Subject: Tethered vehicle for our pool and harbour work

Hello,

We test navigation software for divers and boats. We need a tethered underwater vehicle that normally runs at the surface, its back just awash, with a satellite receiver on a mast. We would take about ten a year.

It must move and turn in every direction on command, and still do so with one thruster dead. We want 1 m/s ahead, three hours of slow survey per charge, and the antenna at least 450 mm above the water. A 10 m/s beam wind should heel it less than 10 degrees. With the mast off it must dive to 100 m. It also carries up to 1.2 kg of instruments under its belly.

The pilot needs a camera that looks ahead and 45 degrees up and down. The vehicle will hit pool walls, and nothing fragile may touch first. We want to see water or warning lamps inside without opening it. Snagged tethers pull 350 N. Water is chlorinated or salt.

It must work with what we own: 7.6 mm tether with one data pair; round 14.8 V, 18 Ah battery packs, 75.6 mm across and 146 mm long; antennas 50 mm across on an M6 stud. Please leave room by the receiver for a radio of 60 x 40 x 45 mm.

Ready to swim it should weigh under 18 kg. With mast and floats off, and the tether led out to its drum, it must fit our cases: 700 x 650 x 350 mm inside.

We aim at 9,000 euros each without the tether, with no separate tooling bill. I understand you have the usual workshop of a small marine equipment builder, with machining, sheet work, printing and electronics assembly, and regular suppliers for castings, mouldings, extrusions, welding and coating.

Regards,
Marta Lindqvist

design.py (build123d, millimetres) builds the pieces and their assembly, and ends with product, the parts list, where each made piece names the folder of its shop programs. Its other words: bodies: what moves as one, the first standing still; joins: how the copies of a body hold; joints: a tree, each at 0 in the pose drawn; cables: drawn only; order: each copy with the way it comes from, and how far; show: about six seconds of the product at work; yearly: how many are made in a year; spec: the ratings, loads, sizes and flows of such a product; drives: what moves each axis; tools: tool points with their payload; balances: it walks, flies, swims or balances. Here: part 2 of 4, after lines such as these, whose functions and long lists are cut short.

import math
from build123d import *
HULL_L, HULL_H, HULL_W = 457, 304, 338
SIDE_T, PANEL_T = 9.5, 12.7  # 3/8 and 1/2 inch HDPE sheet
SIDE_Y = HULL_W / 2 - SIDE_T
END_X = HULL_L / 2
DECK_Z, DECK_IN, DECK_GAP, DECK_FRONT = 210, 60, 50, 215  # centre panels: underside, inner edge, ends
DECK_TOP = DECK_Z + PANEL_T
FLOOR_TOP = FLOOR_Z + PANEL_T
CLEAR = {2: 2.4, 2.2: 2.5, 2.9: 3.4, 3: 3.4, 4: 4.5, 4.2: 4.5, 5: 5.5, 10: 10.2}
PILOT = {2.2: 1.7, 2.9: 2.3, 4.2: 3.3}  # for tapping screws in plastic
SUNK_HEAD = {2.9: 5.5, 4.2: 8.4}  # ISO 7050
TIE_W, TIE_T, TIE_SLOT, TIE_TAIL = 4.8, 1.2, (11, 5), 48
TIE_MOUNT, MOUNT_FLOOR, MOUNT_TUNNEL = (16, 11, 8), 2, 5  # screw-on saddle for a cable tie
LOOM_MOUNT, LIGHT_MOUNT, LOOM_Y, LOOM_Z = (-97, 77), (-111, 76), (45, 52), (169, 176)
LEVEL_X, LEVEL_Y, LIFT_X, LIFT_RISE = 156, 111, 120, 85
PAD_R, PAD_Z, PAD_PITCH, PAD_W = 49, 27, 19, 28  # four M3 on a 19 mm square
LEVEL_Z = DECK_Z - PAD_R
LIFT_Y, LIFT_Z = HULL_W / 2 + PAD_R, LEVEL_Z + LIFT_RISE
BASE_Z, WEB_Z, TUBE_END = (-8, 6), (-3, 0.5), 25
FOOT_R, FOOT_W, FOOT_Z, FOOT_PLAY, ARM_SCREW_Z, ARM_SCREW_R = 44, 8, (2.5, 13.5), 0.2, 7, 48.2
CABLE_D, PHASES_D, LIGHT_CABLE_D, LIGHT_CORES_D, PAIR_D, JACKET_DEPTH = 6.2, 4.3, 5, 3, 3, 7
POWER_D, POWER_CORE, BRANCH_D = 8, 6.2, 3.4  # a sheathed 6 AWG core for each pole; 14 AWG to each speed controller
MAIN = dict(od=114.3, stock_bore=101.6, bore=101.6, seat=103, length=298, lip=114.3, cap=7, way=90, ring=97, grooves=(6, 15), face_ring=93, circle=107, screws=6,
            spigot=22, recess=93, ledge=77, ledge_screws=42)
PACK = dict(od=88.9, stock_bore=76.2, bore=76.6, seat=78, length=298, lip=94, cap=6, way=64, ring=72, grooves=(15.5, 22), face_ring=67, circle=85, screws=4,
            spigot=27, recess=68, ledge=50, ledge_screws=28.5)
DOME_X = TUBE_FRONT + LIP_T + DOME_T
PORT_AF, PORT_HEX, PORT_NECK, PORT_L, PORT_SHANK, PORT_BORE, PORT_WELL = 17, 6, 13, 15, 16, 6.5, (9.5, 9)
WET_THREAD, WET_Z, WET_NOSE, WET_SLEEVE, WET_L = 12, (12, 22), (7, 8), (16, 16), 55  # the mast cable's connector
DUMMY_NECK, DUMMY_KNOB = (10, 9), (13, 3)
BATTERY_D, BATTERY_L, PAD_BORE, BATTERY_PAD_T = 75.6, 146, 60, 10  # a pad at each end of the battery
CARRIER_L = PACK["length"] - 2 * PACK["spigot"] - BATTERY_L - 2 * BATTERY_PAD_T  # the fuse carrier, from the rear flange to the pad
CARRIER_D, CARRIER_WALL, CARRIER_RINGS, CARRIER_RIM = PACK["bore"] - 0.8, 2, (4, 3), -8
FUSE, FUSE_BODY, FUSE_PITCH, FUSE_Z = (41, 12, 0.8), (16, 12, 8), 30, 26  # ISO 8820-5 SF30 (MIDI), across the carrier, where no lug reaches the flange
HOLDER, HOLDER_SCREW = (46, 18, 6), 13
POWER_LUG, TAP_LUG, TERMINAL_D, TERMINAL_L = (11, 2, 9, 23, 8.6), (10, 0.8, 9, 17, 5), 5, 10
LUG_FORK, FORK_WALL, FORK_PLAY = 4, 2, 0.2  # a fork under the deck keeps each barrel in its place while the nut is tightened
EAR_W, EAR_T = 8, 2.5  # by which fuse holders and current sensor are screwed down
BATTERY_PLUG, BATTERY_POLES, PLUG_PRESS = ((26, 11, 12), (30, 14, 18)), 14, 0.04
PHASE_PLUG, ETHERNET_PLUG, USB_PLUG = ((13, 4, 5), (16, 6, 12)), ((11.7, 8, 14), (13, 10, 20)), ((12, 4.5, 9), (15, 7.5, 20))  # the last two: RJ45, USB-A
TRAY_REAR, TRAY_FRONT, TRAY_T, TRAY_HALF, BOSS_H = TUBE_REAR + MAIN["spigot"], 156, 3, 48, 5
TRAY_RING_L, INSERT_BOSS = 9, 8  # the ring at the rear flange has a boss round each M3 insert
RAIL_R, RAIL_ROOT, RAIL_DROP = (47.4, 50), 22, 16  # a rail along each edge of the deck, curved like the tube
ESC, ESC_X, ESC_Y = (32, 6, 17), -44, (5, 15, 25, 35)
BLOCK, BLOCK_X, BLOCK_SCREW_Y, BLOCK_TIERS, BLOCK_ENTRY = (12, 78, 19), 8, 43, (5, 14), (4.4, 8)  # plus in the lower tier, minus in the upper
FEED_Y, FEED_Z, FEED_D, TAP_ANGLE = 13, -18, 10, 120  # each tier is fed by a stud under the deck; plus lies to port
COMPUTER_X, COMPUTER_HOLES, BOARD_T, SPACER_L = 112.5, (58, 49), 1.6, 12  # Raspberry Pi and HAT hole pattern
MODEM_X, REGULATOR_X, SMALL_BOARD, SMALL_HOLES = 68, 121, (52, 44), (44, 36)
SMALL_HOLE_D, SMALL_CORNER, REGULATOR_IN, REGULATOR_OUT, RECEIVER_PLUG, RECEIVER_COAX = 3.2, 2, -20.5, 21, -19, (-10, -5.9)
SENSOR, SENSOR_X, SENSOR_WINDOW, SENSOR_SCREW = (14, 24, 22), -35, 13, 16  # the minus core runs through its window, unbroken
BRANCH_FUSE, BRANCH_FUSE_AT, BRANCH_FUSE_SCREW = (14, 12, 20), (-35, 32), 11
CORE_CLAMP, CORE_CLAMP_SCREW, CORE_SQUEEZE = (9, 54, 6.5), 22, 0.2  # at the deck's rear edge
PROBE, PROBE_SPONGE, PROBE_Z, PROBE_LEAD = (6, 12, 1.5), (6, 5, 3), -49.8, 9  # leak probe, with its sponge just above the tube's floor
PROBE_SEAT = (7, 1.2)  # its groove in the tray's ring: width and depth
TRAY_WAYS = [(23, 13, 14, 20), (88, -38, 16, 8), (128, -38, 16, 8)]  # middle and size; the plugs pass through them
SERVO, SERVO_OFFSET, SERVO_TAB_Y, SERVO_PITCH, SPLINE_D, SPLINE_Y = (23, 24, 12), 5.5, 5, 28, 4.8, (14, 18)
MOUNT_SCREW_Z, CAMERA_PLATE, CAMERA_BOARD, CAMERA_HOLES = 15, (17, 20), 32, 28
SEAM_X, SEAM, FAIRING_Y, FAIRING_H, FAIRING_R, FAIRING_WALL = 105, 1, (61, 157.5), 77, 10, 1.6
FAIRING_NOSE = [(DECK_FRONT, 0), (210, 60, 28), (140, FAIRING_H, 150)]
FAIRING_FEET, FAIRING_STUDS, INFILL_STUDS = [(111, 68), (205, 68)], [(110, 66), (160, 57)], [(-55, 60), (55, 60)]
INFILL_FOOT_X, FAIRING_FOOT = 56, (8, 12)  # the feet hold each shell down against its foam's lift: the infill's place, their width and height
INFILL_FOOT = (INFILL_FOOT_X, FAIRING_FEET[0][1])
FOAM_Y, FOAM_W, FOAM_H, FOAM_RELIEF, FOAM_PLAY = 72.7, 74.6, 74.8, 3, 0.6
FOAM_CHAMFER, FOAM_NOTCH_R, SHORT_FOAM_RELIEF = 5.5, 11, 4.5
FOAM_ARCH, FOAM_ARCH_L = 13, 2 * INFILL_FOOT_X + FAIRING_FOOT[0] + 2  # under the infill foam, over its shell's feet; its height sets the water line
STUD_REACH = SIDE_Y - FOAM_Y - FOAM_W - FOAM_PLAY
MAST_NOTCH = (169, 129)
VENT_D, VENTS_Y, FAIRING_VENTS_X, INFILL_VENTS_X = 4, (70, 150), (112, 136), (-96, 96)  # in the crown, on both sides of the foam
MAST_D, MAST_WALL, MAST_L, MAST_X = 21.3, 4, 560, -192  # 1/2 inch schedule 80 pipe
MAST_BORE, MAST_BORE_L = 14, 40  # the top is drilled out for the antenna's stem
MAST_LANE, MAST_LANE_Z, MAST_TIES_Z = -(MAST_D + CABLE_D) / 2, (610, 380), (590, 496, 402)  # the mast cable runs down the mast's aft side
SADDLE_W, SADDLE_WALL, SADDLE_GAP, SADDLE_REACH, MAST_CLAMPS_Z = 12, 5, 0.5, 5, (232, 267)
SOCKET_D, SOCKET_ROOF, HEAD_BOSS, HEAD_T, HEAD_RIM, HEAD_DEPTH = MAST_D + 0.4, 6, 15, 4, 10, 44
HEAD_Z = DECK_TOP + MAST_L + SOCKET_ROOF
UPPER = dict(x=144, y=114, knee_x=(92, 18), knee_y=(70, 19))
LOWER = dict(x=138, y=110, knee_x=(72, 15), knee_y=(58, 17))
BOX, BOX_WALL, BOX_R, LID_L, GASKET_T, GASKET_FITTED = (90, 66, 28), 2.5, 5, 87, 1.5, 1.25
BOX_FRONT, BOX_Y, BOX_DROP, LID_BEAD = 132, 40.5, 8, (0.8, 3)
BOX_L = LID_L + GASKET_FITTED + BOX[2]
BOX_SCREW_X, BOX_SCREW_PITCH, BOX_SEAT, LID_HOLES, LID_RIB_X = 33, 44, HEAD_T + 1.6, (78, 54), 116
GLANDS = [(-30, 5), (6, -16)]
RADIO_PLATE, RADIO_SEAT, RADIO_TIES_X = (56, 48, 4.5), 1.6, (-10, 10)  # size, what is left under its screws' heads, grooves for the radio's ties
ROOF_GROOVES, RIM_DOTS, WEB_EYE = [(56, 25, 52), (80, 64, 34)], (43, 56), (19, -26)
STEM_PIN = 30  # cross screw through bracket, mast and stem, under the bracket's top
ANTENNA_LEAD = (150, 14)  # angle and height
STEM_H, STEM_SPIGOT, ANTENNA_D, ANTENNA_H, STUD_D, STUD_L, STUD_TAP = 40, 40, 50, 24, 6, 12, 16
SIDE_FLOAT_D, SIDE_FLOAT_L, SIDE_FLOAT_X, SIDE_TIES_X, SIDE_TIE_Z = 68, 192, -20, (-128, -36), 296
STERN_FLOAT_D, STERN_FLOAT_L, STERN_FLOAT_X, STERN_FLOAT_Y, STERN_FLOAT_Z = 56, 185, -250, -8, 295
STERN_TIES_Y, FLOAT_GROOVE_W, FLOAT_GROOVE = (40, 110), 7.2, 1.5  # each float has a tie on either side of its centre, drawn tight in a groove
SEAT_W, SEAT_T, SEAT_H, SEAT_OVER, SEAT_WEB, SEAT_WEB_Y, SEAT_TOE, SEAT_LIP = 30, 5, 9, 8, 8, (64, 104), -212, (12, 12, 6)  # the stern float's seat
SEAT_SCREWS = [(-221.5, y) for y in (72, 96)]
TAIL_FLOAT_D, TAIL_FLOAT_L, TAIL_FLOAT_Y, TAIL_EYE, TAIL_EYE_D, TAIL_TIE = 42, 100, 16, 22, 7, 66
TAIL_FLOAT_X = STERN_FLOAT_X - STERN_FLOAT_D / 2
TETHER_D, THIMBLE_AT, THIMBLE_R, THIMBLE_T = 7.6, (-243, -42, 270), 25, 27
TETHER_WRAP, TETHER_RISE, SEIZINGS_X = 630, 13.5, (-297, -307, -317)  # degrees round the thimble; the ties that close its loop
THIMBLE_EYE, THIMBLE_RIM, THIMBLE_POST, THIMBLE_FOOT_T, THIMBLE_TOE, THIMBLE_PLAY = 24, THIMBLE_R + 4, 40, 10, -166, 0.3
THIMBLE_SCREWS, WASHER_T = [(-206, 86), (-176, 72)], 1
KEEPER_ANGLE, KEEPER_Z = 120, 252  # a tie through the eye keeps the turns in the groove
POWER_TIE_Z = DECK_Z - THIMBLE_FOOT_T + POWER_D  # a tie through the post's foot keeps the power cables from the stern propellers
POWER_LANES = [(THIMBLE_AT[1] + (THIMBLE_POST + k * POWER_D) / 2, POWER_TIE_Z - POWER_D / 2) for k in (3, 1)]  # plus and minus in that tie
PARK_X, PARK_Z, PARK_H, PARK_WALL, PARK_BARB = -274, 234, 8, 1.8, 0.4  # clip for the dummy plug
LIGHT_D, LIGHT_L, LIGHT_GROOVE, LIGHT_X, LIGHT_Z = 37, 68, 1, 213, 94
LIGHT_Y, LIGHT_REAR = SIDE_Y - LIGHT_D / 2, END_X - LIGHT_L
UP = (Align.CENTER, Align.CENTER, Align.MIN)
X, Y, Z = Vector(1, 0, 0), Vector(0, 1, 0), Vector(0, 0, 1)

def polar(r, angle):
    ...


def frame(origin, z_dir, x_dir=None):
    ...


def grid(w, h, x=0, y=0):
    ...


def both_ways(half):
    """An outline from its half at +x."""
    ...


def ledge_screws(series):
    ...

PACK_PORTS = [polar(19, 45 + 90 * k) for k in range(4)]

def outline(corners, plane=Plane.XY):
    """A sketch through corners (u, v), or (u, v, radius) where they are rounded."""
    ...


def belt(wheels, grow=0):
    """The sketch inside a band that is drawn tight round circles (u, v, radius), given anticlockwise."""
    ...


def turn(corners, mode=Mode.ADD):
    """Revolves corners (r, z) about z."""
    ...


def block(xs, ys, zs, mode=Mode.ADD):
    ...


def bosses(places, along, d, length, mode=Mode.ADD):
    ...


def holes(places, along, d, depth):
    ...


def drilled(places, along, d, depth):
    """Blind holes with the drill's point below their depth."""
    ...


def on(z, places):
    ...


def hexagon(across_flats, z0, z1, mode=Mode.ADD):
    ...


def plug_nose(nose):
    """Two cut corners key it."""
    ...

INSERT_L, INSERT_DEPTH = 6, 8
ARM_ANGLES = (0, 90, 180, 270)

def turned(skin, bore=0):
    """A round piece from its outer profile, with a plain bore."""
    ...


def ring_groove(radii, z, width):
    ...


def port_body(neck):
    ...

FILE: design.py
def make_pressure_sensor():
    with BuildPart() as part:
        add(port_body(12))
        holes([(0, 0, PORT_L)], -Z, 4, 2)
    return part.part


def make_mast_socket():
    """A wet-mate bulkhead connector; its contacts are moulded in, so that it is tight with its face open."""
    with BuildPart() as part:
        add(port_body(0))
        bosses([(0, 0, PORT_HEX)], Z, WET_THREAD, WET_Z[1] - PORT_HEX)
        holes([(0, 0, WET_Z[1])], -Z, WET_NOSE[0] + 0.1, WET_NOSE[1] + 0.5)
    return part.part


SLEEVE_END = WET_Z[0] + WET_SLEEVE[1]


def wet_plug(tail):
    """The locking sleeve and the nose that seals in the socket, with the profile of what follows them."""
    r = WET_SLEEVE[0] / 2
    with BuildPart() as part:
        turn([(0, WET_Z[1]), (WET_THREAD / 2, WET_Z[1]), (WET_THREAD / 2, WET_Z[0]), (r, WET_Z[0]), (r, SLEEVE_END), *tail, (0, tail[-1][1])])
        bosses([(0, 0, WET_Z[1])], -Z, *WET_NOSE)
        with Locations((0, 0, WET_Z[0])), PolarLocations(r + 0.6, 10):
            Cylinder(1.2, WET_SLEEVE[1], align=UP, mode=Mode.SUBTRACT)
    return part.part


def make_mast_plug():
    return wet_plug([(6, SLEEVE_END), (6, WET_L - 15), (4.2, WET_L)])


def make_dummy_plug():
    neck, knob, top = DUMMY_NECK[0] / 2, DUMMY_KNOB[0] / 2, SLEEVE_END + DUMMY_NECK[1]
    return wet_plug([(neck, SLEEVE_END), (neck, top), (knob, top), (knob, top + DUMMY_KNOB[1])])


CORE_Y = PACK_PORTS[2][1]  # plug, fuse and the plus penetrator lie at one height
BATTERY_SOCKET = Plane((0, CORE_Y, -BATTERY_L / 2), x_dir=X, z_dir=-Z).location


def make_battery():
    with BuildPart() as part:
        add(turned([(BATTERY_D / 2, -BATTERY_L / 2, 2), (BATTERY_D / 2, BATTERY_L / 2, 2)]))
        add(BATTERY_SOCKET * plug_nose(BATTERY_PLUG[0]), mode=Mode.SUBTRACT)
    return part.part


def make_battery_pad():
    return turned([(PACK["bore"] / 2 - 0.1, 0), (PACK["bore"] / 2 - 0.1, BATTERY_PAD_T)], PAD_BORE)


# ---- Main fuse; the carrier's z runs along the battery tube from the rear flange, and its y is up
HOLDER_Y = CORE_Y - POWER_LUG[4] / 2 - FUSE[2] - HOLDER[2]
FUSE_STUDS, HOLDER_SCREWS = [(s * FUSE_PITCH / 2, 0) for s in (1, -1)], [(0, s * HOLDER_SCREW) for s in (1, -1)]


def make_fuse_carrier():
    """A trough between two rings. One is screwed to the rear flange, the other stops the battery; the fuse holder stands on its shelf."""
    (rear, front), r, shelf = CARRIER_RINGS, CARRIER_D / 2, HOLDER_SCREW + EAR_W / 2
    pilots = [(0, HOLDER_Y, FUSE_Z + v) for _, v in HOLDER_SCREWS]
    with BuildPart() as part:
        turn([(PAD_BORE / 2, 0), (r, 0), (r, CARRIER_L - 1), (r - 1, CARRIER_L), (PAD_BORE / 2, CARRIER_L), (PAD_BORE / 2, CARRIER_L - front),
              (r - CARRIER_WALL, CARRIER_L - front - 2), (r - CARRIER_WALL, rear), (PAD_BORE / 2, rear)])
        block((-r, r), (CARRIER_RIM, r), (rear, CARRIER_L - front - 2), Mode.SUBTRACT)
        block((-r, r), (HOLDER_Y - 3, HOLDER_Y), (FUSE_Z - HOLDER[1] / 2, FUSE_Z + HOLDER[1] / 2))
        block((-EAR_W / 2, EAR_W / 2), (-r, HOLDER_Y), (FUSE_Z - shelf, FUSE_Z + shelf))
        Cylinder(r, CARRIER_L, align=UP, mode=Mode.INTERSECT)
        bosses(on(0, ledge_screws(PACK)), Z, INSERT_BOSS, INSERT_DEPTH + 1.5)
        holes(on(0, ledge_screws(PACK)), Z, 4, INSERT_DEPTH)
        holes(pilots, -Y, PILOT[2.9], 9)
    return part.part


def eared(size, screws):
    """A bought unit's body on z = 0, with an ear for each of its two screws."""
    with BuildPart() as part:
        Box(*size, align=UP)
        fillet(part.edges().filter_by(Axis.Z), 1.5)
        with BuildSketch():
            SlotCenterPoint((0, 0), screws[0], EAR_W)
        extrude(amount=EAR_T)
        holes(on(0, screws), Z, CLEAR[2.9], EAR_T)
    return part.part


def make_fuse_holder():
    with BuildPart() as part:
        add(eared(HOLDER, HOLDER_SCREWS))
        bosses(on(HOLDER[2], FUSE_STUDS), Z, TERMINAL_D, TERMINAL_L)
    return part.part


def make_main_fuse():
    with BuildPart() as part:
        Box(*FUSE, align=UP)
        Box(*FUSE_BODY, align=UP)
        holes(on(0, FUSE_STUDS), Z, CLEAR[5], FUSE[2])
    return part.part


def lug(sizes, core):
    """Its palm lies on z = 0, and its barrel, which is crimped on the core, points to +x."""
    width, thickness, neck, reach, barrel = sizes
    with BuildPart() as part:
        Cylinder(width / 2, thickness, align=UP)
        block((0, neck), (-width / 2, width / 2), (0, thickness))
        bosses([(neck, 0, barrel / 2)], X, barrel, reach - neck)
        holes([(reach, 0, barrel / 2)], -X, core, reach - neck - 1)
        holes([(0, 0, 0)], Z, CLEAR[5], thickness)
    return part.part


# ---- Electronics tray and camera
TRAY_INSERTS = [(TRAY_REAR, u, v) for u, v in ledge_screws(MAIN)]
PROBE_X = TRAY_REAR + TRAY_RING_L - PROBE_SEAT[1]
BLOCK_SCREWS = [(BLOCK_X, s * BLOCK_SCREW_Y) for s in (1, -1)]
COMPUTER_SCREWS = grid(*COMPUTER_HOLES, COMPUTER_X)
UNDER_SCREWS = grid(*SMALL_HOLES, MODEM_X) + grid(*SMALL_HOLES, REGULATOR_X)
MOUNT_SCREWS = [(TRAY_FRONT, 0, s * MOUNT_SCREW_Z) for s in (1, -1)]
BULKHEAD_WAYS = [(TRAY_FRONT, s * 26, 14) for s in (1, -1)]
FEEDS, FEED_SEAT = [(BLOCK_X, s * FEED_Y) for s in (1, -1)], FEED_Z + POWER_LUG[4] / 2  # plus, minus
FEED_LUGS = [frame((x, y, FEED_SEAT), -Z, -X) for x, y in FEEDS]
TAP_LUGS = [frame((x, y, FEED_SEAT - POWER_LUG[1]), -Z, polar(1, math.copysign(TAP_ANGLE, y))) for x, y in FEEDS]
ESC_REAR, ESC_FRONT = ESC_X - ESC[0] / 2, ESC_X + ESC[0] / 2
UNDER_Z, CORE_CLAMP_X = -TRAY_T - BOSS_H, ESC_REAR + CORE_CLAMP[0] / 2
CORE_CLAMP_SCREWS = [(CORE_CLAMP_X, s * CORE_CLAMP_SCREW) for s in (1, -1)]
UNIT_SCREWS = [(SENSOR_X, s * SENSOR_SCREW - FEED_Y) for s in (1, -1)] + [(BRANCH_FUSE_AT[0] + s * BRANCH_FUSE_SCREW, BRANCH_FUSE_AT[1]) for s in (1, -1)]


def socket(x, y, z, across=Y):
    """The mouth of a socket that opens astern."""
    return Plane((x, y, z), x_dir=across, z_dir=-X).location


PHASE_SOCKET = socket(-ESC[0] / 2, 0, ESC[2] / 2, Z)
COMPUTER_JACK, USB_SOCKETS, MODEM_JACK = socket(-54.5, 18, 8.5), [socket(-54.5, y, 13.5) for y in (-1, -19)], socket(-19, -6, 8.5)


def tray_rails():
    side_view = [(TRAY_REAR, RAIL_ROOT), (ESC_REAR, RAIL_ROOT - 6), (BLOCK_X, 4), (TRAY_FRONT, 0), (TRAY_FRONT, 6 - RAIL_DROP), (BLOCK_X, -RAIL_DROP), (TRAY_REAR, -RAIL_ROOT)]
    with BuildPart() as part:
        bosses([(TRAY_REAR, 0, 0)], X, 2 * RAIL_R[1], TRAY_FRONT - TRAY_REAR)
        holes([(TRAY_REAR, 0, 0)], X, 2 * RAIL_R[0], TRAY_FRONT - TRAY_REAR)
        extrude(outline(side_view, Plane.XZ), 2 * RAIL_R[1], both=True, mode=Mode.INTERSECT)
    return part.part


def core_jaw(height, screw_d, screw_depth):
    """One half of the clamp that grips both battery cores; the parting is z = 0."""
    with BuildPart() as part:
        Box(*CORE_CLAMP[:2], height, align=UP)
        holes([(-CORE_CLAMP[0] / 2, y, 0) for _, y in FEEDS], X, POWER_CORE - CORE_SQUEEZE, CORE_CLAMP[0])
        holes([(0, y, 0) for _, y in CORE_CLAMP_SCREWS], Z, screw_d, screw_depth)
    return part.part


def make_core_clamp():
    return core_jaw(CORE_CLAMP[2], CLEAR[2.9], CORE_CLAMP[2])


def lug_fork(sizes, place):
    """From the deck's underside down to both sides of the barrel's end."""
    *_, reach, barrel = sizes
    inner, length, drop = barrel / 2 + FORK_PLAY, (reach - LUG_FORK - 1, reach - 1), -TRAY_T - place.position.Z
    with BuildPart() as part:
        block(length, (-inner - FORK_WALL, inner + FORK_WALL), (-drop, barrel - 1))
        block(length, (-inner, inner), (-FORK_PLAY, barrel), Mode.SUBTRACT)
    return place * part.part


def make_tray():
    """A deck on two rails, between a ring, which screws to the rear flange, and a bulkhead that steadies it in the tube."""
    with BuildPart() as part:
        bosses([(TRAY_REAR, 0, 0)], X, 2 * RAIL_R[1], TRAY_RING_L)
        block((TRAY_REAR + TRAY_RING_L, TRAY_FRONT - 3), (-TRAY_HALF, TRAY_HALF), (-TRAY_T, 0))
        bosses([(TRAY_FRONT, 0, 0)], -X, MAIN["bore"] - 1.2, 3)
        add(tray_rails())
        holes([(TRAY_REAR, 0, 0)], X, MAIN["ledge"] + 1, ESC_REAR - TRAY_REAR)  # way for the cables
        bosses(TRAY_INSERTS, X, INSERT_BOSS, TRAY_RING_L)
        holes(TRAY_INSERTS, X, 4, INSERT_DEPTH)
        block((PROBE_X, TRAY_REAR + TRAY_RING_L), (-PROBE_SEAT[0] / 2, PROBE_SEAT[0] / 2), (-RAIL_R[1] - 1, PROBE_Z + PROBE[1]), Mode.SUBTRACT)
        block((ESC_X - 12, ESC_X + 12), (-41, 41), (0, 6))  # comb for the speed controllers
        with Locations(*[(ESC_X, s * y, 0) for s in (1, -1) for y in ESC_Y]):
            Box(ESC[0], ESC[1] + 0.5, ESC[2], align=UP, mode=Mode.SUBTRACT)
        bosses(on(0, COMPUTER_SCREWS), Z, 6, BOSS_H)
        holes(on(BOSS_H, COMPUTER_SCREWS), -Z, PILOT[2.2], BOSS_H + TRAY_T)
        bosses(on(-TRAY_T, BLOCK_SCREWS + UNDER_SCREWS + UNIT_SCREWS), -Z, 7, BOSS_H)
        holes(on(0, BLOCK_SCREWS + UNDER_SCREWS + UNIT_SCREWS), -Z, PILOT[2.9], BOSS_H + TRAY_T)
        with Locations((CORE_CLAMP_X, 0, FEED_Z)):
            add(core_jaw(-FEED_Z - TRAY_T, PILOT[2.9], 9))
        holes(on(0, FEEDS), -Z, FEED_D + 0.6, TRAY_T)
        add([lug_fork(POWER_LUG, place) for place in FEED_LUGS] + [lug_fork(TAP_LUG, place) for place in TAP_LUGS])
        with BuildSketch():
            for x, y, length, width in TRAY_WAYS:
                with Locations((x, y)):
                    RectangleRounded(length, width, 2)
        extrude(amount=-TRAY_T, mode=Mode.SUBTRACT)
        bosses(MOUNT_SCREWS, -X, 7, 8)
        holes(MOUNT_SCREWS, -X, PILOT[2.9], 8)
        holes(BULKHEAD_WAYS, -X, 14, 3)
    return part.part


def make_speed_controller():
    with BuildPart() as part:
        Box(*ESC, align=UP)
        fillet(part.edges().filter_by(Axis.X), 1)
        add(PHASE_SOCKET * plug_nose(PHASE_PLUG[0]), mode=Mode.SUBTRACT)
    return part.part


def make_terminal_block():
    """Two tiers of spring clamps, which the controllers' leads enter from astern with their ferrules."""
    with BuildPart() as part:
        Box(*BLOCK, align=UP)
        Box(BLOCK[0], 2 * BLOCK_SCREW_Y + 6, 3, align=UP)
        bosses([(0, y, 0) for _, y in FEEDS], -Z, FEED_D, -FEED_SEAT)
        bosses([(0, y, FEED_SEAT) for _, y in FEEDS], -Z, TERMINAL_D, TERMINAL_L)
        holes([(0, y, 0) for _, y in BLOCK_SCREWS], Z, CLEAR[2.9], 3)
        holes([(-BLOCK[0] / 2, s * y, z) for s in (1, -1) for y in ESC_Y for z in BLOCK_TIERS], X, *BLOCK_ENTRY)
    return part.part


def make_current_sensor():
    with BuildPart() as part:
        add(eared(SENSOR, [(0, s * SENSOR_SCREW) for s in (1, -1)]))
        holes([(-SENSOR[0] / 2, 0, UNDER_Z - FEED_Z)], X, SENSOR_WINDOW, SENSOR[0])
    return part.part


def make_branch_fuse():
    return eared(BRANCH_FUSE, [(s * BRANCH_FUSE_SCREW, 0) for s in (1, -1)])


def make_leak_probe():
    """Its adhesive back lies on z = 0, and y runs up from the sponge's tip."""
    with BuildPart() as part:
        for size in (PROBE, PROBE_SPONGE):
            Box(*size, align=(Align.CENTER, Align.MIN, Align.MIN))
    return part.part


def board(size, screws, d, x=0, parts=()):
    """A circuit board with its middle at x; parts are (x, y, length, width, height)."""
    with BuildPart() as part:
        with BuildSketch():
            with Locations((x, 0)):
                RectangleRounded(*size, SMALL_CORNER)
            with GridLocations(*screws, 2, 2):
                Circle(d / 2, mode=Mode.SUBTRACT)
        extrude(amount=BOARD_T)
        for u, v, *sizes in parts:
            with Locations((u, v, BOARD_T)):
                Box(*sizes, align=UP)
    return part.part


HEADER = (0, -24.5, 51, 5, 8.5)  # 40 pins


def make_computer():
    sockets = [(-44, 18, 21, 16, 13.5), (-46, -1, 17, 14, 16), (-46, -19, 17, 14, 16)]
    with BuildPart() as part:
        add(board((85, 56), COMPUTER_HOLES, 2.7, -10, sockets + [HEADER, (3, 0, 15, 15, 2.5), (-14, 0, 10, 14, 1.2)]))
        add([COMPUTER_JACK * plug_nose(ETHERNET_PLUG[0]), *[mouth * plug_nose(USB_PLUG[0]) for mouth in USB_SOCKETS]], mode=Mode.SUBTRACT)
    return part.part


def make_autopilot():
    u, v, length, width, height = HEADER
    with BuildPart() as part:
        add(board((65, 56), COMPUTER_HOLES, 2.7, 0, [(-26, 0, 8, 40, 8), (0, 0, 10, 10, 1.5), (24, 14, 6, 10, 5), (0, -23, 30, 6, 5)]))
        with Locations((u, v, height - SPACER_L)):
            Box(length, width, SPACER_L - height, align=UP)  # socket on the computer's header
    return part.part


def make_tether_interface():
    with BuildPart() as part:
        add(board(SMALL_BOARD, SMALL_HOLES, SMALL_HOLE_D, 0, [(-8.5, -6, 21, 16, 13.5), (-9, 9, 8, 10, 10), (8, -17, 8, 6, 10), (13, 0, 16, 24, 5)]))
        add(MODEM_JACK * plug_nose(ETHERNET_PLUG[0]), mode=Mode.SUBTRACT)
    return part.part


def make_regulator_board():
    return board(SMALL_BOARD, SMALL_HOLES, SMALL_HOLE_D)


def make_receiver_board():
    return board(SMALL_BOARD, SMALL_HOLES, SMALL_HOLE_D)


def make_spacer():
    return turned([(2.5, 0), (2.5, SPACER_L)], 2.7)


SERVO_X = (-SERVO_OFFSET - SERVO[0] / 2, -SERVO_OFFSET + SERVO[0] / 2)
SERVO_SCREWS = [(-SERVO_OFFSET + s * SERVO_PITCH / 2, SERVO_TAB_Y, 0) for s in (1, -1)]
MOUNT_X, TAB_T = TRAY_FRONT - DOME_X, 1.5


def make_servo_mount():
    """About the dome's centre, as are the servo and the bracket."""
    with BuildPart() as part:
        block((MOUNT_X, MOUNT_X + 3), (-8, SERVO_TAB_Y), (-MOUNT_SCREW_Z - 5, MOUNT_SCREW_Z + 5))
        extrude(outline([(MOUNT_X + 3, -8.5), (12, -8.5, 4), (12, 8.5, 4), (MOUNT_X + 3, 8.5)], Plane.XZ.offset(-SERVO_TAB_Y)), 8 + SERVO_TAB_Y)
        block((SERVO_X[0] - 0.2, SERVO_X[1] + 0.2), (-10, 10), (-SERVO[2] / 2 - 0.2, SERVO[2] / 2 + 0.2), Mode.SUBTRACT)
        holes(SERVO_SCREWS, -Y, PILOT[2.2], 7)
        holes([(MOUNT_X, 0, z) for _, _, z in MOUNT_SCREWS], X, CLEAR[2.9], 3)
    return part.part


def make_servo_case():
    with BuildPart() as part:
        block(SERVO_X, (-SERVO[1] / 2, SERVO[1] / 2), (-SERVO[2] / 2, SERVO[2] / 2))
        block((SERVO_X[0] - 5, SERVO_X[1] + 5), (SERVO_TAB_Y, SERVO_TAB_Y + TAB_T), (-SERVO[2] / 2, SERVO[2] / 2))
        bosses([(0, SERVO[1] / 2, 0)], Y, 11, SPLINE_Y[0] - SERVO[1] / 2)
        holes(SERVO_SCREWS, Y, CLEAR[2.2], TAB_T)
        holes([(0, SPLINE_Y[0], 0)], -Y, SPLINE_D + 0.1, 6)
    return part.part


def make_servo_spline():
    with BuildPart() as part:
        bosses([(0, SPLINE_Y[1], 0)], -Y, SPLINE_D, SPLINE_Y[1] - SPLINE_Y[0] + 6)
        block((-3, 3), (SPLINE_Y[0] + 0.5, SPLINE_Y[1]), (2, 3), Mode.SUBTRACT)  # the teeth are drawn as a flat
        holes([(0, SPLINE_Y[1], 0)], -Y, 2, 5)
    return part.part


CAMERA_SCREWS = grid(CAMERA_HOLES, CAMERA_HOLES)
CAMERA_X, ARM_Y = CAMERA_PLATE[1] + 2, (SPLINE_Y[0] + 1, SPLINE_Y[1] + 2)


def make_camera_bracket():
    with BuildPart() as part:
        extrude(Plane.XZ.offset(-ARM_Y[1]) * belt([(0, 0, 6), (CAMERA_PLATE[1] - 2, -8, 2), (CAMERA_PLATE[1] - 2, 8, 2)]), ARM_Y[1] - ARM_Y[0], dir=-Y)
        block(CAMERA_PLATE, (-17, ARM_Y[1]), (-17, 17))
        bosses([(CAMERA_PLATE[1], u, v) for u, v in CAMERA_SCREWS], X, 5, CAMERA_X - CAMERA_PLATE[1])
        holes([(CAMERA_PLATE[0], u, v) for u, v in CAMERA_SCREWS], X, PILOT[2.2], 6)
        holes([(0, ARM_Y[0], 0)], Y, SPLINE_D, SPLINE_Y[1] - ARM_Y[0])
        block((-3, 3), (ARM_Y[0], SPLINE_Y[1]), (2, 3))
        holes([(0, ARM_Y[1], 0)], -Y, CLEAR[2], 3)
    return part.part


def make_camera():
    with BuildPart() as part:
        add(board((CAMERA_BOARD, CAMERA_BOARD), (CAMERA_HOLES, CAMERA_HOLES), CLEAR[2.2], 0, [(0, 0, 16, 16, 5)]))
        turn([(0, 6), (6, 6), (6, 13), (7, 13), (7, 17.5), (4.5, 17.5), (4, 16.5), (0, 16.5)])
    return part.part


# ---- Fairings and buoyancy foam, as they lie to port, forward
def fairing_shell(side_view, crown):
    """A shell that is open below; crown picks the edges of each flank that are rounded."""
    with BuildPart() as part:
        extrude(outline(side_view, Plane.XZ.offset(-FAIRING_Y[1])), FAIRING_Y[1] - FAIRING_Y[0])
        fillet([e for face in part.faces().filter_by(Plane.XZ) for e in face.edges() if crown(e.center())], FAIRING_R)
        offset(amount=-FAIRING_WALL, openings=part.faces().sort_by(Axis.Z)[0], kind=Kind.INTERSECTION)
    return part.part


def studs(places):
    """Bosses for the screws that come through the side panel; their inner ends steady the foam."""
    bosses([(x, SIDE_Y, z) for x, z in places], -Y, 7, STUD_REACH)
    holes([(x, SIDE_Y, z) for x, z in places], -Y, PILOT[2.9], 10.5)


def feet(places):
    """Blocks in the inboard wall for the screws that come up through the centre panels."""
    width, height = FAIRING_FOOT
    for x, _ in places:
        block((x - width / 2, x + width / 2), (FAIRING_Y[0] + FAIRING_WALL / 2, FOAM_Y - FOAM_PLAY), (0, height))
    holes(on(0, places), Z, PILOT[2.9], 9)


def vents(xs):
    holes([(x, y, FAIRING_H) for x in xs for y in VENTS_Y], -Z, VENT_D, 6)


def fairing(notched=False):
    start = SEAM_X + SEAM / 2
    with BuildPart() as part:
        add(fairing_shell([(start, 0), *FAIRING_NOSE, (start, FAIRING_H)], lambda c: c.Z > 1 and c.X > start + 1))
        feet(FAIRING_FEET)
        studs(FAIRING_STUDS)
        vents(FAIRING_VENTS_X)
        if notched:
            lining = [(MAST_NOTCH[0] - FAIRING_WALL, 0), (DECK_FRONT - 1, 0), (209, 59.2, 27), (MAST_NOTCH[0] - FAIRING_WALL, 69.4)]
            extrude(outline(lining, Plane.XZ.offset(FAIRING_WALL - MAST_NOTCH[1])), FAIRING_Y[1] - FAIRING_R - MAST_NOTCH[1] + FAIRING_WALL, dir=Y)
            block((MAST_NOTCH[0], END_X), (MAST_NOTCH[1], SIDE_Y), (0, FAIRING_H), Mode.SUBTRACT)
    return part.part


def make_fairing():
    return fairing()


def make_mirrored_fairing():
    with BuildPart() as part:
        add(fairing())
        mirror(about=Plane.XZ, mode=Mode.REPLACE)
    return part.part


def make_mast_fairing():
    return fairing(notched=True)

def make_infill():
    """Alike fore and aft, so one piece serves both sides. Only the forward foot takes a screw, so that the tether's pull stays out of the shell."""
    end = SEAM_X - SEAM / 2
    with BuildPart() as part:
        add(fairing_shell(both_ways([(end, 0), (end, FAIRING_H)]), lambda c: c.Z > FAIRING_H - 1))
        feet(both_ways([INFILL_FOOT]))
        studs(INFILL_STUDS)
        vents(INFILL_VENTS_X)
    return part.part


FOAM_X = SEAM_X + SEAM / 2 + FAIRING_WALL + FOAM_PLAY
FOAM_NOSE, FOAM_TOE = [(208, 58.3, 25), (139.5, FOAM_H, 140), (FOAM_X, FOAM_H), (FOAM_X, 0), (111, 0)], 212.8
FOAM_STEP = (MAST_NOTCH[0] - FAIRING_WALL - FOAM_PLAY, MAST_NOTCH[1] - FAIRING_WALL - FOAM_PLAY - FOAM_Y)
INFILL_FOAM = (2 * (SEAM_X - SEAM / 2 - FAIRING_WALL - FOAM_PLAY), FAIRING_Y[1] - FAIRING_Y[0] - 2 * (FAIRING_WALL + FOAM_PLAY), FOAM_H)


def foam(side_view):
    """Lies on its side."""
    with BuildPart() as part:
        extrude(outline(side_view), FOAM_W)
    return part.part


def make_foam_block():
    return foam(FOAM_NOSE + [(120, FOAM_RELIEF, 12), (195, FOAM_RELIEF, 12), (203, 0), (FOAM_TOE, 0)])  # the relief clears screw heads


def make_short_foam_block():
    """Beside the mast, its tip toward -x. It fills the fairing to the stern, and is short only outboard, where the mast stands."""
    side_view = FOAM_NOSE + [(120, SHORT_FOAM_RELIEF, 12), (FOAM_TOE - 0.4, SHORT_FOAM_RELIEF)]
    with BuildPart() as part:
        add(foam([(-x, *rest) for x, *rest in side_view]))
        block((-END_X, -FOAM_STEP[0]), (0, FAIRING_H), (FOAM_STEP[1], FOAM_W), Mode.SUBTRACT)
    return part.part


def make_infill_foam():
    """Stands upright and fills its shell from wall to wall; two notches pass the shell's studs, and the arch clears its feet. Its ends stand on the centre panels."""
    length, width, height = INFILL_FOAM
    depth = STUD_REACH - (SIDE_Y - FAIRING_Y[1]) - FAIRING_WALL + 1
    with BuildPart() as part:
        Box(length, width, height, align=UP)
        chamfer(part.faces().sort_by(Axis.Z)[-1].edges().filter_by(Axis.X), FOAM_CHAMFER)
        holes([(x, width / 2 - depth + FOAM_NOTCH_R, 0) for x, _ in INFILL_STUDS], Z, 2 * FOAM_NOTCH_R, height)
        Box(FOAM_ARCH_L, width, FOAM_ARCH, align=UP, mode=Mode.SUBTRACT)
    return part.part


# ---- Mast and head
def saddle(d, groove=0):
    """Draws a round of diameter d, along z, against a panel at y = 0; it may sit in a groove of the round."""
    r, reach = d / 2, d / 2 + SADDLE_REACH
    with BuildPart() as part:
        with BuildSketch():
            add(outline(both_ways([(reach + 5, SADDLE_GAP), (reach + 5, 11, 2), (r + SADDLE_WALL, 11), (r + SADDLE_WALL, d + SADDLE_WALL, r + 2)])))
            with Locations((0, r)):
                Circle(r - groove, mode=Mode.SUBTRACT)
                Rectangle(d - 2 * groove, d, align=(Align.CENTER, Align.MAX), mode=Mode.SUBTRACT)
        extrude(amount=SADDLE_W / 2, both=True)
        holes([(s * reach, SADDLE_GAP, 0) for s in (1, -1)], Y, 5, INSERT_DEPTH)
    return part.part


def make_mast_clamp():
    return saddle(MAST_D)


def make_light_clamp():
    return saddle(LIGHT_D, LIGHT_GROOVE)


MAST_HOLE = HEAD_Z - STEM_PIN - DECK_TOP


def make_mast():
    with BuildPart() as part:
        add(turned([(MAST_D / 2, 0), (MAST_D / 2, MAST_L)], MAST_D - 2 * MAST_WALL))
        drilled([(0, 0, MAST_L)], -Z, MAST_BORE, MAST_BORE_L)
        holes([(0, 0, MAST_HOLE)], -X, CLEAR[2.9], MAST_D)
    return part.part


BOX_SCREWS = [(BOX_SCREW_X, BOX_Y + s * BOX_SCREW_PITCH / 2) for s in (-1, 1)]


def head_bracket(size):
    """A rimmed plate, top at z = 0, whose two near rims deepen into webs toward the boss at its corner."""
    def plan(inset):
        lo, x, y = inset - HEAD_BOSS, size["x"] - inset, size["y"] - inset
        return outline([(lo, lo, 12 - inset), (x, lo, 5 - inset), (x, y, 5 - inset), (lo, y, 5 - inset)])

    with BuildPart() as part:
        extrude(plan(0), -HEAD_DEPTH)
        chamfer(part.faces().sort_by(Axis.Z)[-1].edges(), 0.8)
        extrude(Pos(0, 0, -HEAD_T) * plan(HEAD_T), -HEAD_DEPTH, mode=Mode.SUBTRACT)
        extrude(Pos(0, 0, -HEAD_T) * outline([(-12, -12, 9), (HEAD_BOSS, -12), (HEAD_BOSS, HEAD_BOSS, 8), (-12, HEAD_BOSS)]), HEAD_T - HEAD_DEPTH)
        for plane, end, (knee, drop) in ((Plane.XZ, size["x"], size["knee_x"]), (Plane.YZ, size["y"], size["knee_y"])):
            sweep_line = [(0, -HEAD_DEPTH), (19, -HEAD_DEPTH, 18), (knee, -drop, 110), (end - 6, -HEAD_RIM), (end + 1, -HEAD_RIM)]
            extrude(outline(sweep_line + [(end + 1, -HEAD_DEPTH - 1), (0, -HEAD_DEPTH - 1)], plane), 200, both=True, mode=Mode.SUBTRACT)
    return part.part


def make_upper_bracket():
    with BuildPart() as part:
        add(head_bracket(UPPER))
        for x, drop in ((BOX_SCREW_X, BOX_DROP), (LID_RIB_X, BOX_DROP - 0.5)):
            block((x - 5, x + 5), (2 - HEAD_BOSS, UPPER["y"] - 2), (-drop, -HEAD_T))  # one rib bears on the box, the other guides its lid
        block((BOX_FRONT, UPPER["x"]), (BOX_Y - BOX[0] / 2 - 2, BOX_Y + BOX[0] / 2 + 2), (-HEAD_DEPTH, 1 - BOX_DROP), Mode.SUBTRACT)  # the lid's way out
        holes([(0, 0, -SOCKET_ROOF)], -Z, SOCKET_D, HEAD_DEPTH)
        holes([(0, 0, 0)], -Z, MAST_BORE + 0.3, SOCKET_ROOF)
        holes([(0, 0, -STEM_PIN)], -X, CLEAR[2.9], HEAD_BOSS)
        with Locations(*BOX_SCREWS):
            CounterSinkHole(CLEAR[2.9] / 2, SUNK_HEAD[2.9] / 2, BOX_DROP, 90)
        holes([(x, -HEAD_BOSS, -5) for x in RIM_DOTS], Y, 2, 2)
        holes([(-HEAD_BOSS, *WEB_EYE)], X, 4, HEAD_T)
        with BuildSketch():
            for x, y, length in ROOF_GROOVES:
                with Locations((x, y)):
                    SlotOverall(length, 4)
        extrude(amount=-1, mode=Mode.SUBTRACT)
    return part.part


def make_lower_bracket():
    with BuildPart() as part:
        add(head_bracket(LOWER))
        holes([(0, 0, 0)], -Z, SOCKET_D, HEAD_DEPTH)
        bosses(on(-1, BOX_SCREWS), -Z, 9, BOX_SEAT - 1)
        holes(on(0, BOX_SCREWS), -Z, CLEAR[2.9], BOX_SEAT)
    return part.part


LID_SCREWS, LID_FLOOR, POST_L = grid(*LID_HOLES), 6, 50


def box_rim():
    """The section of the box's wall, with a column in each corner."""
    with BuildSketch() as sketch:
        RectangleRounded(BOX[0] - 2 * BOX_WALL, BOX[1] - 2 * BOX_WALL, 1)
        with Locations(*LID_SCREWS):
            RectangleRounded(10, 10, 4, mode=Mode.SUBTRACT)
        room = sketch.faces().sort_by(SortBy.AREA)[-1]
        RectangleRounded(*BOX[:2], BOX_R)
        add(room, mode=Mode.SUBTRACT)
    return sketch.sketch


def tub(depth):
    with BuildPart() as part:
        with BuildSketch():
            RectangleRounded(*BOX[:2], BOX_R)
        extrude(amount=BOX_WALL)
        extrude(box_rim(), depth, dir=Z)
    return part.part


def make_receiver_box():
    """The short part next to the mast, its aft face at z = 0. It holds the glands, and the board on four posts."""
    with BuildPart() as part:
        add(tub(BOX[2]))
        holes(on(BOX[2], LID_SCREWS), -Z, PILOT[2.9], 11)
        bosses(on(0, grid(*SMALL_HOLES)), Z, 7, POST_L)
        holes(on(POST_L, grid(*SMALL_HOLES)), -Z, PILOT[2.9], 9.5)
        for s in (1, -1):
            places = [(y - BOX_Y, s * BOX[1] / 2, x - BOX_FRONT + BOX_L) for x, y in BOX_SCREWS]
            bosses(places, -s * Y, 7.5, 15)
            holes(places, -s * Y, PILOT[2.9], 9.5)  # blind, so that the box stays tight
        holes(on(0, [(-u, v) for u, v in GLANDS]), Z, 12.3, BOX_WALL)  # M12 glands
    return part.part


def make_receiver_lid():
    """The long part, its front face at z = 0. Its screws are reached from the bow, and it slides off that way."""
    with BuildPart() as part:
        add(tub(LID_L))
        for s in (1, -1):
            block((s * (BOX[0] / 2 - 1), s * (BOX[0] / 2 + LID_BEAD[0])), (BOX_R - BOX[1] / 2, BOX[1] / 2 - BOX_R), (LID_L - LID_BEAD[1], LID_L))
        holes(on(0, LID_SCREWS), Z, CLEAR[2.9], LID_L)
        holes(on(0, LID_SCREWS), Z, 6.4, LID_L - LID_FLOOR)
    return part.part


def make_lid_gasket():
    with BuildPart() as part:
        extrude(box_rim(), GASKET_T, dir=Z)
        holes(on(0, LID_SCREWS), Z, CLEAR[2.9], GASKET_T)
    return part.part


def make_radio_plate():
    """Lies on the receiver board under its four screws, whose heads are sunk. Two cable ties, which run in the grooves at its back, hold the radio."""
    _, width, thickness = RADIO_PLATE
    with BuildPart() as part:
        Box(*RADIO_PLATE, align=UP)
        holes(on(0, grid(*SMALL_HOLES)), Z, SMALL_HOLE_D, thickness)
        holes(on(0, grid(*SMALL_HOLES)), Z, 6.4, thickness - RADIO_SEAT)
        with Locations(*[(x, 0, thickness) for x in RADIO_TIES_X]):
            Box(TIE_W + 0.6, width, TIE_T + 0.6, align=(Align.CENTER, Align.CENTER, Align.MAX), mode=Mode.SUBTRACT)
    return part.part


STEM_R = MAST_BORE / 2 - 0.1
STEM_SKIN = [(STEM_R - 0.8, -STEM_SPIGOT), (STEM_R, 0.8 - STEM_SPIGOT), (STEM_R, 0), (11.5, 0), (13, 19), (14, 20), (14.5, 29), (17, STEM_H)]


def make_antenna_stem():
    with BuildPart() as part:
        add(turned(STEM_SKIN))
        holes([(0, 0, STEM_H)], -Z, STUD_D, STUD_TAP)  # M6
        holes([(-STEM_R, 0, -STEM_PIN)], X, PILOT[2.9], 2 * STEM_R)
    return part.part


def make_antenna():
    r = ANTENNA_D / 2
    with BuildPart() as part:
        turn([(0, -STUD_L), (STUD_D / 2, -STUD_L), (STUD_D / 2, 0), (r - 5, 0), (r - 1, 3), (r - 1, 11), (r, 11), (r, 18, 4), (12, ANTENNA_H, 25), (0, ANTENNA_H)])
        bosses([(0, 0, ANTENNA_LEAD[1])], polar(1, ANTENNA_LEAD[0]), 5, r + 3)  # the lead's sleeve
    return part.part


# ---- Floats, thimble, lights
SIDE_FLOAT_SKIN = [(13, SIDE_FLOAT_L), (SIDE_FLOAT_D / 2, SIDE_FLOAT_L - 26, 16), (SIDE_FLOAT_D / 2, 0, 6)]
STERN_FLOAT_SKIN = [(15, STERN_FLOAT_L), (15, STERN_FLOAT_L - 28, 12), (STERN_FLOAT_D / 2, STERN_FLOAT_L - 48, 16), (STERN_FLOAT_D / 2, 0, 12)]
TAIL_FLOAT_SKIN = [(9, TAIL_FLOAT_L), (TAIL_FLOAT_D / 2, TAIL_FLOAT_L - 24, 24), (TAIL_FLOAT_D / 2, 0, 10)]


SIDE_GROOVES, STERN_GROOVES = [SIDE_FLOAT_X - x for x in SIDE_TIES_X], [y - STERN_FLOAT_Y for y in (TAIL_FLOAT_Y, *STERN_TIES_Y)]
SEAT_Z = STERN_FLOAT_Z - STERN_FLOAT_D / 2 - SEAT_T


def grooved_float(skin, grooves):
    r = skin[-1][0]
    with BuildPart() as part:
        add(turned(skin))
        for z in grooves:
            ring_groove((r - FLOAT_GROOVE, r + 1), z, FLOAT_GROOVE_W)
    return part.part


def make_side_float():
    return grooved_float(SIDE_FLOAT_SKIN, SIDE_GROOVES)


def make_stern_float():
    return grooved_float(STERN_FLOAT_SKIN, STERN_GROOVES)


def make_float_seat():
    """A trough for the stern float, on a web that forks over the edge of the port rear panel. The ties run in notches under it"""
    x, sole, edge, top = STERN_FLOAT_X, DECK_Z - THIMBLE_FOOT_T, -END_X - THIMBLE_PLAY, DECK_TOP + THIMBLE_PLAY
    (lip_l, lip_w, lip_t), middle, span = SEAT_LIP, sum(SEAT_WEB_Y) / 2, (STERN_TIES_Y[0] - SEAT_OVER, STERN_TIES_Y[1] + SEAT_OVER)
    web = [(SEAT_TOE, sole, 2), (SEAT_TOE, DECK_Z), (edge, DECK_Z), (edge, top + lip_t + 6, 10), (x + SEAT_WEB / 2, SEAT_Z), (x - SEAT_WEB / 2 - 2, SEAT_Z),
           (edge - SEAT_WEB, top + lip_t + 2, 10), (edge - SEAT_WEB, sole, 6)]
    with BuildPart() as part:
        extrude(outline(web, Plane.XZ.offset(-SEAT_WEB_Y[0])), SEAT_WEB_Y[1] - SEAT_WEB_Y[0], dir=Y)
        block((edge, edge + lip_l), (middle - lip_w / 2, middle + lip_w / 2), (top, top + lip_t))
        block((x - SEAT_W / 2, x + SEAT_W / 2), span, (SEAT_Z, SEAT_Z + SEAT_H))
        holes([(x, STERN_FLOAT_Y, STERN_FLOAT_Z)], Y, STERN_FLOAT_D, STERN_FLOAT_L)
        with Locations(*[(x, y, SEAT_Z) for y in STERN_TIES_Y]):
            Box(SEAT_W, TIE_W + 0.6, FLOAT_GROOVE, align=UP, mode=Mode.SUBTRACT)
        holes(on(sole, SEAT_SCREWS), Z, CLEAR[5], THIMBLE_FOOT_T)
    return part.part


def make_tether_float():
    with BuildPart() as part:
        add(turned(TAIL_FLOAT_SKIN))
        holes([(-TAIL_FLOAT_D / 2, 0, TAIL_EYE)], X, TAIL_EYE_D, TAIL_FLOAT_D)
    return part.part


def make_thimble():
    """The tether takes a round turn in its groove. Its post forks over the corner of the starboard rear panel: the heel bears
    on the panel and the toe under it, so that the bolts only take shear."""
    (x, y, z), half, groove = THIMBLE_AT, THIMBLE_T / 2, (TETHER_RISE + TETHER_D + 1) / 2
    eye, root, sole, edge = THIMBLE_EYE / 2, THIMBLE_R - TETHER_D / 2 - 0.1, DECK_Z - THIMBLE_FOOT_T, THIMBLE_PLAY - DECK_IN
    with BuildPart() as part:
        turn([(0, sole - z), (THIMBLE_POST / 2, sole - z), (THIMBLE_POST / 2, -half - 9), (THIMBLE_RIM, -half), (THIMBLE_RIM, -groove), (root, -groove, 3.5),
              (root, groove, 3.5), (THIMBLE_RIM, groove), (THIMBLE_RIM, half, 1.5), (0, half)])
        with BuildPart(mode=Mode.PRIVATE) as fork:
            heel = [(x, y + 12), (x, y - 16), (-END_X - 6, -88, 8), (-DECK_FRONT - 1, -88, 3), (-DECK_FRONT - 1, edge + 9, 6)]
            extrude(Pos(0, 0, sole) * outline(heel), DECK_TOP + 14 - sole)
            foot = [(x, edge + 9), (-END_X - 3, -97, 8), (-192, -97, 12), (THIMBLE_TOE, -80, 8), (THIMBLE_TOE, edge + 9, 3)]
            extrude(Pos(0, 0, sole) * outline(foot), THIMBLE_FOOT_T)
            rib = [(x, sole), (THIMBLE_TOE - 4, sole), (THIMBLE_TOE - 4, DECK_Z + 6, 4), (-DECK_FRONT - 6, z - half - 4), (x, z - half - 4)]
            extrude(outline(rib, Plane.XZ.offset(-edge)), 9, dir=Y)
            block((-END_X - THIMBLE_PLAY, 0), (-SIDE_Y, edge), (DECK_Z, DECK_TOP + THIMBLE_PLAY), Mode.SUBTRACT)
            holes([(u, -v, sole) for u, v in THIMBLE_SCREWS], Z, CLEAR[5], THIMBLE_FOOT_T)
            holes([(-FAIRING_FEET[1][0], -FAIRING_FEET[1][1], sole)], Z, 7, THIMBLE_FOOT_T)  # way for the fairing's screw
            with BuildSketch(Plane.XY.offset(PARK_Z)):
                with Locations((PARK_X, y)):
                    Circle(DUMMY_NECK[0] / 2 + PARK_WALL)
                    Rectangle(x - PARK_X, 4, align=(Align.MIN, Align.CENTER))
                    Circle(DUMMY_NECK[0] / 2, mode=Mode.SUBTRACT)
                    Rectangle(DUMMY_NECK[0], DUMMY_NECK[0] - 2 * PARK_BARB, align=(Align.MAX, Align.CENTER), mode=Mode.SUBTRACT)
            extrude(amount=PARK_H)
        with Locations((-x, -y, -z)):
            add(fork.part)
        holes([(0, 0, half)], -Z, 2 * eye, z)
        with Locations((0, 0, KEEPER_Z - z)), PolarLocations(THIMBLE_RIM / 2, 1, KEEPER_ANGLE):
            Box(THIMBLE_RIM, TIE_W + 0.6, TIE_T + 0.6, align=(Align.CENTER, Align.CENTER, Align.MAX), mode=Mode.SUBTRACT)
        with Locations((0, THIMBLE_RIM / 2, POWER_TIE_Z - z)):
            Box(TIE_W + 0.6, THIMBLE_RIM, TIE_T + 0.6, align=UP, mode=Mode.SUBTRACT)
    return part.part


def make_light():
    r = LIGHT_D / 2
    with BuildPart() as part:
        turn([(0, 0), (r - 4, 0), (r - 1.5, 3), (r - 1.5, 40), (r, 42), (r, LIGHT_L, 1.5), (r - 4, LIGHT_L), (r - 4, LIGHT_L - 2), (0, LIGHT_L - 2)])
        turn([(r + u, LIGHT_X - LIGHT_REAR + v) for u, v in (grid(2 * LIGHT_GROOVE, SADDLE_W + 0.4)[k] for k in (0, 1, 3, 2))], Mode.SUBTRACT)
    return part.part


def cable_tie(wheels, head, tail=0):
    """A band round the circles (u, v, radius); its lock stands on the first of them, at the angle head, and an uncut tail stands out of the lock."""
    u, v, r = wheels[0]
    with BuildPart() as part:
        extrude(belt(wheels, TIE_T), TIE_W / 2, both=True)
        with Locations((u, v)), PolarLocations(r + 2.5, 1, head):
            Box(4, 6, TIE_W + 2)
            if tail:
                Box(tail, TIE_T, TIE_W, align=(Align.MIN, Align.CENTER, Align.CENTER))
        extrude(belt(wheels), TIE_W, both=True, mode=Mode.SUBTRACT)
    return part.part


SIDE_FLOAT_AT = (SIDE_Y + SIDE_T / 2, HULL_H + SIDE_FLOAT_D / 2)
STERN_WHEEL = (STERN_FLOAT_X, STERN_FLOAT_Z, STERN_FLOAT_D / 2 - FLOAT_GROOVE)
TETHER_AT = (THIMBLE_AT[1] + THIMBLE_R, THIMBLE_AT[2] + TETHER_RISE / 2)


def make_side_tie():
    return cable_tie([(*SIDE_FLOAT_AT, SIDE_FLOAT_D / 2 - FLOAT_GROOVE), (SIDE_Y, SIDE_TIE_Z, 0), (SIDE_Y + SIDE_T, SIDE_TIE_Z, 0)], -10)


def make_stern_tie():
    return cable_tie([STERN_WHEEL, *[(STERN_FLOAT_X + s * SEAT_W / 2, SEAT_Z + FLOAT_GROOVE, 0) for s in (-1, 1)]], 10)


def make_link_tie():
    eye = TAIL_FLOAT_X - TAIL_EYE + math.sqrt(TAIL_EYE_D ** 2 - TIE_W ** 2) / 2
    return cable_tie([STERN_WHEEL, *[(eye, STERN_FLOAT_Z + s * TAIL_FLOAT_D / 2, 0) for s in (1, -1)]], 30)


def make_thimble_tie():
    """Seizes the tether's two legs to each other, astern of the thimble."""
    return cable_tie([(0, -TETHER_D, TETHER_D / 2), (0, 0, TETHER_D / 2)], 200)


def make_keeper_tie():
    """Round the thimble's rim and the tether's turns, from the thimble's axis; its tail stands up."""
    top, eye, z = THIMBLE_AT[2] + THIMBLE_T / 2, math.sqrt(THIMBLE_EYE ** 2 - TIE_W ** 2) / 2, THIMBLE_AT[2] - THIMBLE_T / 2
    corners = [(THIMBLE_R, top), (eye, top), (eye, KEEPER_Z), (THIMBLE_RIM - (z - KEEPER_Z), KEEPER_Z), (THIMBLE_RIM, z)]
    return cable_tie([*[(u, v, 0) for u, v in corners], (THIMBLE_RIM, TETHER_AT[1], TETHER_D / 2 + 1.7), (THIMBLE_RIM, top, 0)], 90, TIE_TAIL)


def make_power_cable_tie():
    """Draws both power cables against the foot of the thimble's post. It stays on when the battery's tube is opened"""
    eye = THIMBLE_AT[1] + math.sqrt(THIMBLE_EYE ** 2 - TIE_W ** 2) / 2
    return cable_tie([(*POWER_LANES[0], POWER_D / 2), (eye, POWER_TIE_Z, 0), (eye, POWER_TIE_Z - POWER_D, 0)], 0)


def make_marker_tie():
    """Marks one penetrator; its tail stands up."""
    with BuildPart() as part:
        add(turned([(PORT_NECK / 2 + TIE_T, -TIE_W / 2), (PORT_NECK / 2 + TIE_T, TIE_W / 2)], PORT_NECK))
        with Locations((0, PORT_NECK / 2 + 2.5)):
            Box(6, 4, TIE_W + 2)
            Box(TIE_T, TIE_TAIL, TIE_W, align=(Align.CENTER, Align.MIN, Align.CENTER))
    return part.part


def make_tether_tie():
    return cable_tie([(TAIL_FLOAT_Y, STERN_FLOAT_Z, TAIL_FLOAT_D / 2), (*TETHER_AT, TETHER_D / 2 + 0.3)], -30)


def make_tie_mount():
    with BuildPart() as part:
        Box(*TIE_MOUNT, align=UP)
        holes([(0, 0, 0)], Z, CLEAR[2.9], MOUNT_FLOOR)
        holes([(0, 0, MOUNT_FLOOR)], Z, 6.4, TIE_MOUNT[2])
        with Locations((0, 0, MOUNT_TUNNEL)):
            Box(TIE_W + 0.6, TIE_MOUNT[1], TIE_T + 0.4, align=UP, mode=Mode.SUBTRACT)
    return part.part


TUNNEL_ROOF, MOUNT_SIDES = MOUNT_TUNNEL + TIE_T + 0.4, (-TIE_MOUNT[1] / 2, TIE_MOUNT[1] / 2)


def make_loom_tie():
    """Hangs the four thruster cables of one side from the rear panel."""
    (inner, outer), (low, high), r = LOOM_Y, LOOM_Z, CABLE_D / 2
    near, far = (LOOM_MOUNT[1] + v for v in MOUNT_SIDES)
    roof = DECK_Z - TUNNEL_ROOF
    return cable_tie([(inner, high, r), (inner, low, r), (outer, low, r), (far + 0.4, DECK_Z - TIE_MOUNT[2] - 0.3, 0), (far + 0.4, roof, 0), (near, roof, 0)], 160)


def make_light_cable_tie():
    roof = FLOOR_TOP + TUNNEL_ROOF
    return cable_tie([(LIGHT_MOUNT[1], LIGHT_Z, LIGHT_CABLE_D / 2), *[(LIGHT_MOUNT[1] + 1.1 * v, roof, 0) for v in MOUNT_SIDES]], 90)


def make_mast_tie():
    """Round the mast and its cable, from the mast's axis."""
    return cable_tie([(0, 0, MAST_D / 2), (MAST_LANE, 0, CABLE_D / 2)], 0)


# ---- Standard parts
def shank(d, length):
    return [(0, -length), (0.38 * d, -length), (d / 2, 0.12 * d - length), (d / 2, 0)]


def button_screw(d, length):
    with BuildPart() as part:
        turn(shank(d, length) + [(0.95 * d, 0), (0.95 * d, 0.1 * d), (0.78 * d, 0.34 * d), (0.4 * d, 0.55 * d), (0, 0.55 * d)])
        hexagon(0.62 * d, 0.2 * d, d, Mode.SUBTRACT)
    return part.part


def cap_screw(d, length, head):
    with BuildPart() as part:
        turn(shank(d, length) + [(head / 2, 0), (head / 2, d), (0, d)])
        hexagon(0.8 * d, 0.45 * d, d, Mode.SUBTRACT)
    return part.part


def cross_recess(d, top):
    for w, h in ((d, 0.22 * d), (0.22 * d, d)):
        block((-w / 2, w / 2), (-h / 2, h / 2), (top - 0.35 * d, top), Mode.SUBTRACT)


def tapping_screw(d, length):
    with BuildPart() as part:
        turn([(0, -length), (0.1 * d, -length), (d / 2, 0.8 * d - length), (d / 2, 0), (0.95 * d, 0), (0.95 * d, 0.48 * d), (0.62 * d, 0.83 * d), (0, 0.83 * d)])
        cross_recess(d, 0.83 * d)
    return part.part


def countersunk_tapping_screw(d, length):
    with BuildPart() as part:
        turn([(0, -length), (0.1 * d, -length), (d / 2, 0.8 * d - length), (d / 2, (d - SUNK_HEAD[d]) / 2), (SUNK_HEAD[d] / 2, 0), (0, 0)])
        cross_recess(d, 0)
    return part.part


def set_screw(d, length):
    with BuildPart() as part:
        turn(shank(d, length) + [(0, 0)])
        hexagon(d / 2, -0.4 * d, 0, Mode.SUBTRACT)
    return part.part


def thin_nut(d, across_flats, height):
    with BuildPart() as part:
        hexagon(across_flats, 0, height)
        holes([(0, 0, 0)], Z, d, height)
    return part.part


def lock_nut(d, across_flats, height, collar):
    with BuildPart() as part:
        add(thin_nut(d, across_flats, height))
        add(turned([(across_flats / 2 - 0.25, height), (across_flats / 2 - 0.8, height + collar)], d))
    return part.part


def flange_nut(d, across_flats, height, flange_d):
    with BuildPart() as part:
        add(thin_nut(d, across_flats, height))
        add(turned([(flange_d / 2, 0), (flange_d / 2, 1)], d))
    return part.part


def washer(bore, d):
    return turned([(d / 2, 0), (d / 2, WASHER_T)], bore)


def insert(d, length=INSERT_L):
    return turned([((d + 1) / 2, 0), ((d + 1) / 2, -length)], d)


def o_ring(bore, cord):
    with BuildPart() as part:
        Torus((bore + cord) / 2, cord / 2)
    return part.part


def gland():
    with BuildPart() as part:
        turn([(0, -8), (6, -8), (6, 5.5), (8.4, 5.5), (8.4, 16), (6, 22), (0, 22)])
        hexagon(15, 0, 3.5)
        holes([(0, 0, -8)], Z, 6.6, 30)
    return part.part


# ---- Where things stand
def way(place, direction=Z):
    """A direction of a placed piece, in the hull."""
    return (place * Pos(direction)).position - place.position


def spots(place, z, places, flip=False):
    return [place * Pos(u, v, z) * Rot(180 * flip, 0, 0) for u, v in places]


QUARTERS = [(1, -1), (1, 1), (-1, -1), (-1, 1)]  # starboard bow, port bow, starboard stern, port stern
THRUSTERS = ([frame((a * LEVEL_X, s * LEVEL_Y, LEVEL_Z), (a, -s, 0), Z) * Pos(0, 0, -PAD_Z) for a, s in QUARTERS]
             + [frame((a * LIFT_X, s * LIFT_Y, LIFT_Z), Z, -s * Y) * Pos(0, 0, -PAD_Z) for a, s in QUARTERS])
CCW, CW = (1, 2, 5, 8), (3, 4, 6, 7)
ARM_SCREWS = [frame((*polar(ARM_SCREW_R, a), ARM_SCREW_Z), polar(1, a)) for a in ARM_ANGLES]
BUSHES = [Pos(0, 0, WEB_Z[0]), Pos(0, 0, TUBE_END) * Rot(180, 0, 0)]
HALF_TURN = Rot(0, 0, 180)
SIDES = [frame((0, -SIDE_Y, 0), -Y, X), frame((0, SIDE_Y, 0), Y, -X)]
DECKS = [Pos(0, 0, DECK_TOP) * Rot(180, 0, 0), Pos(0, 0, DECK_Z)]
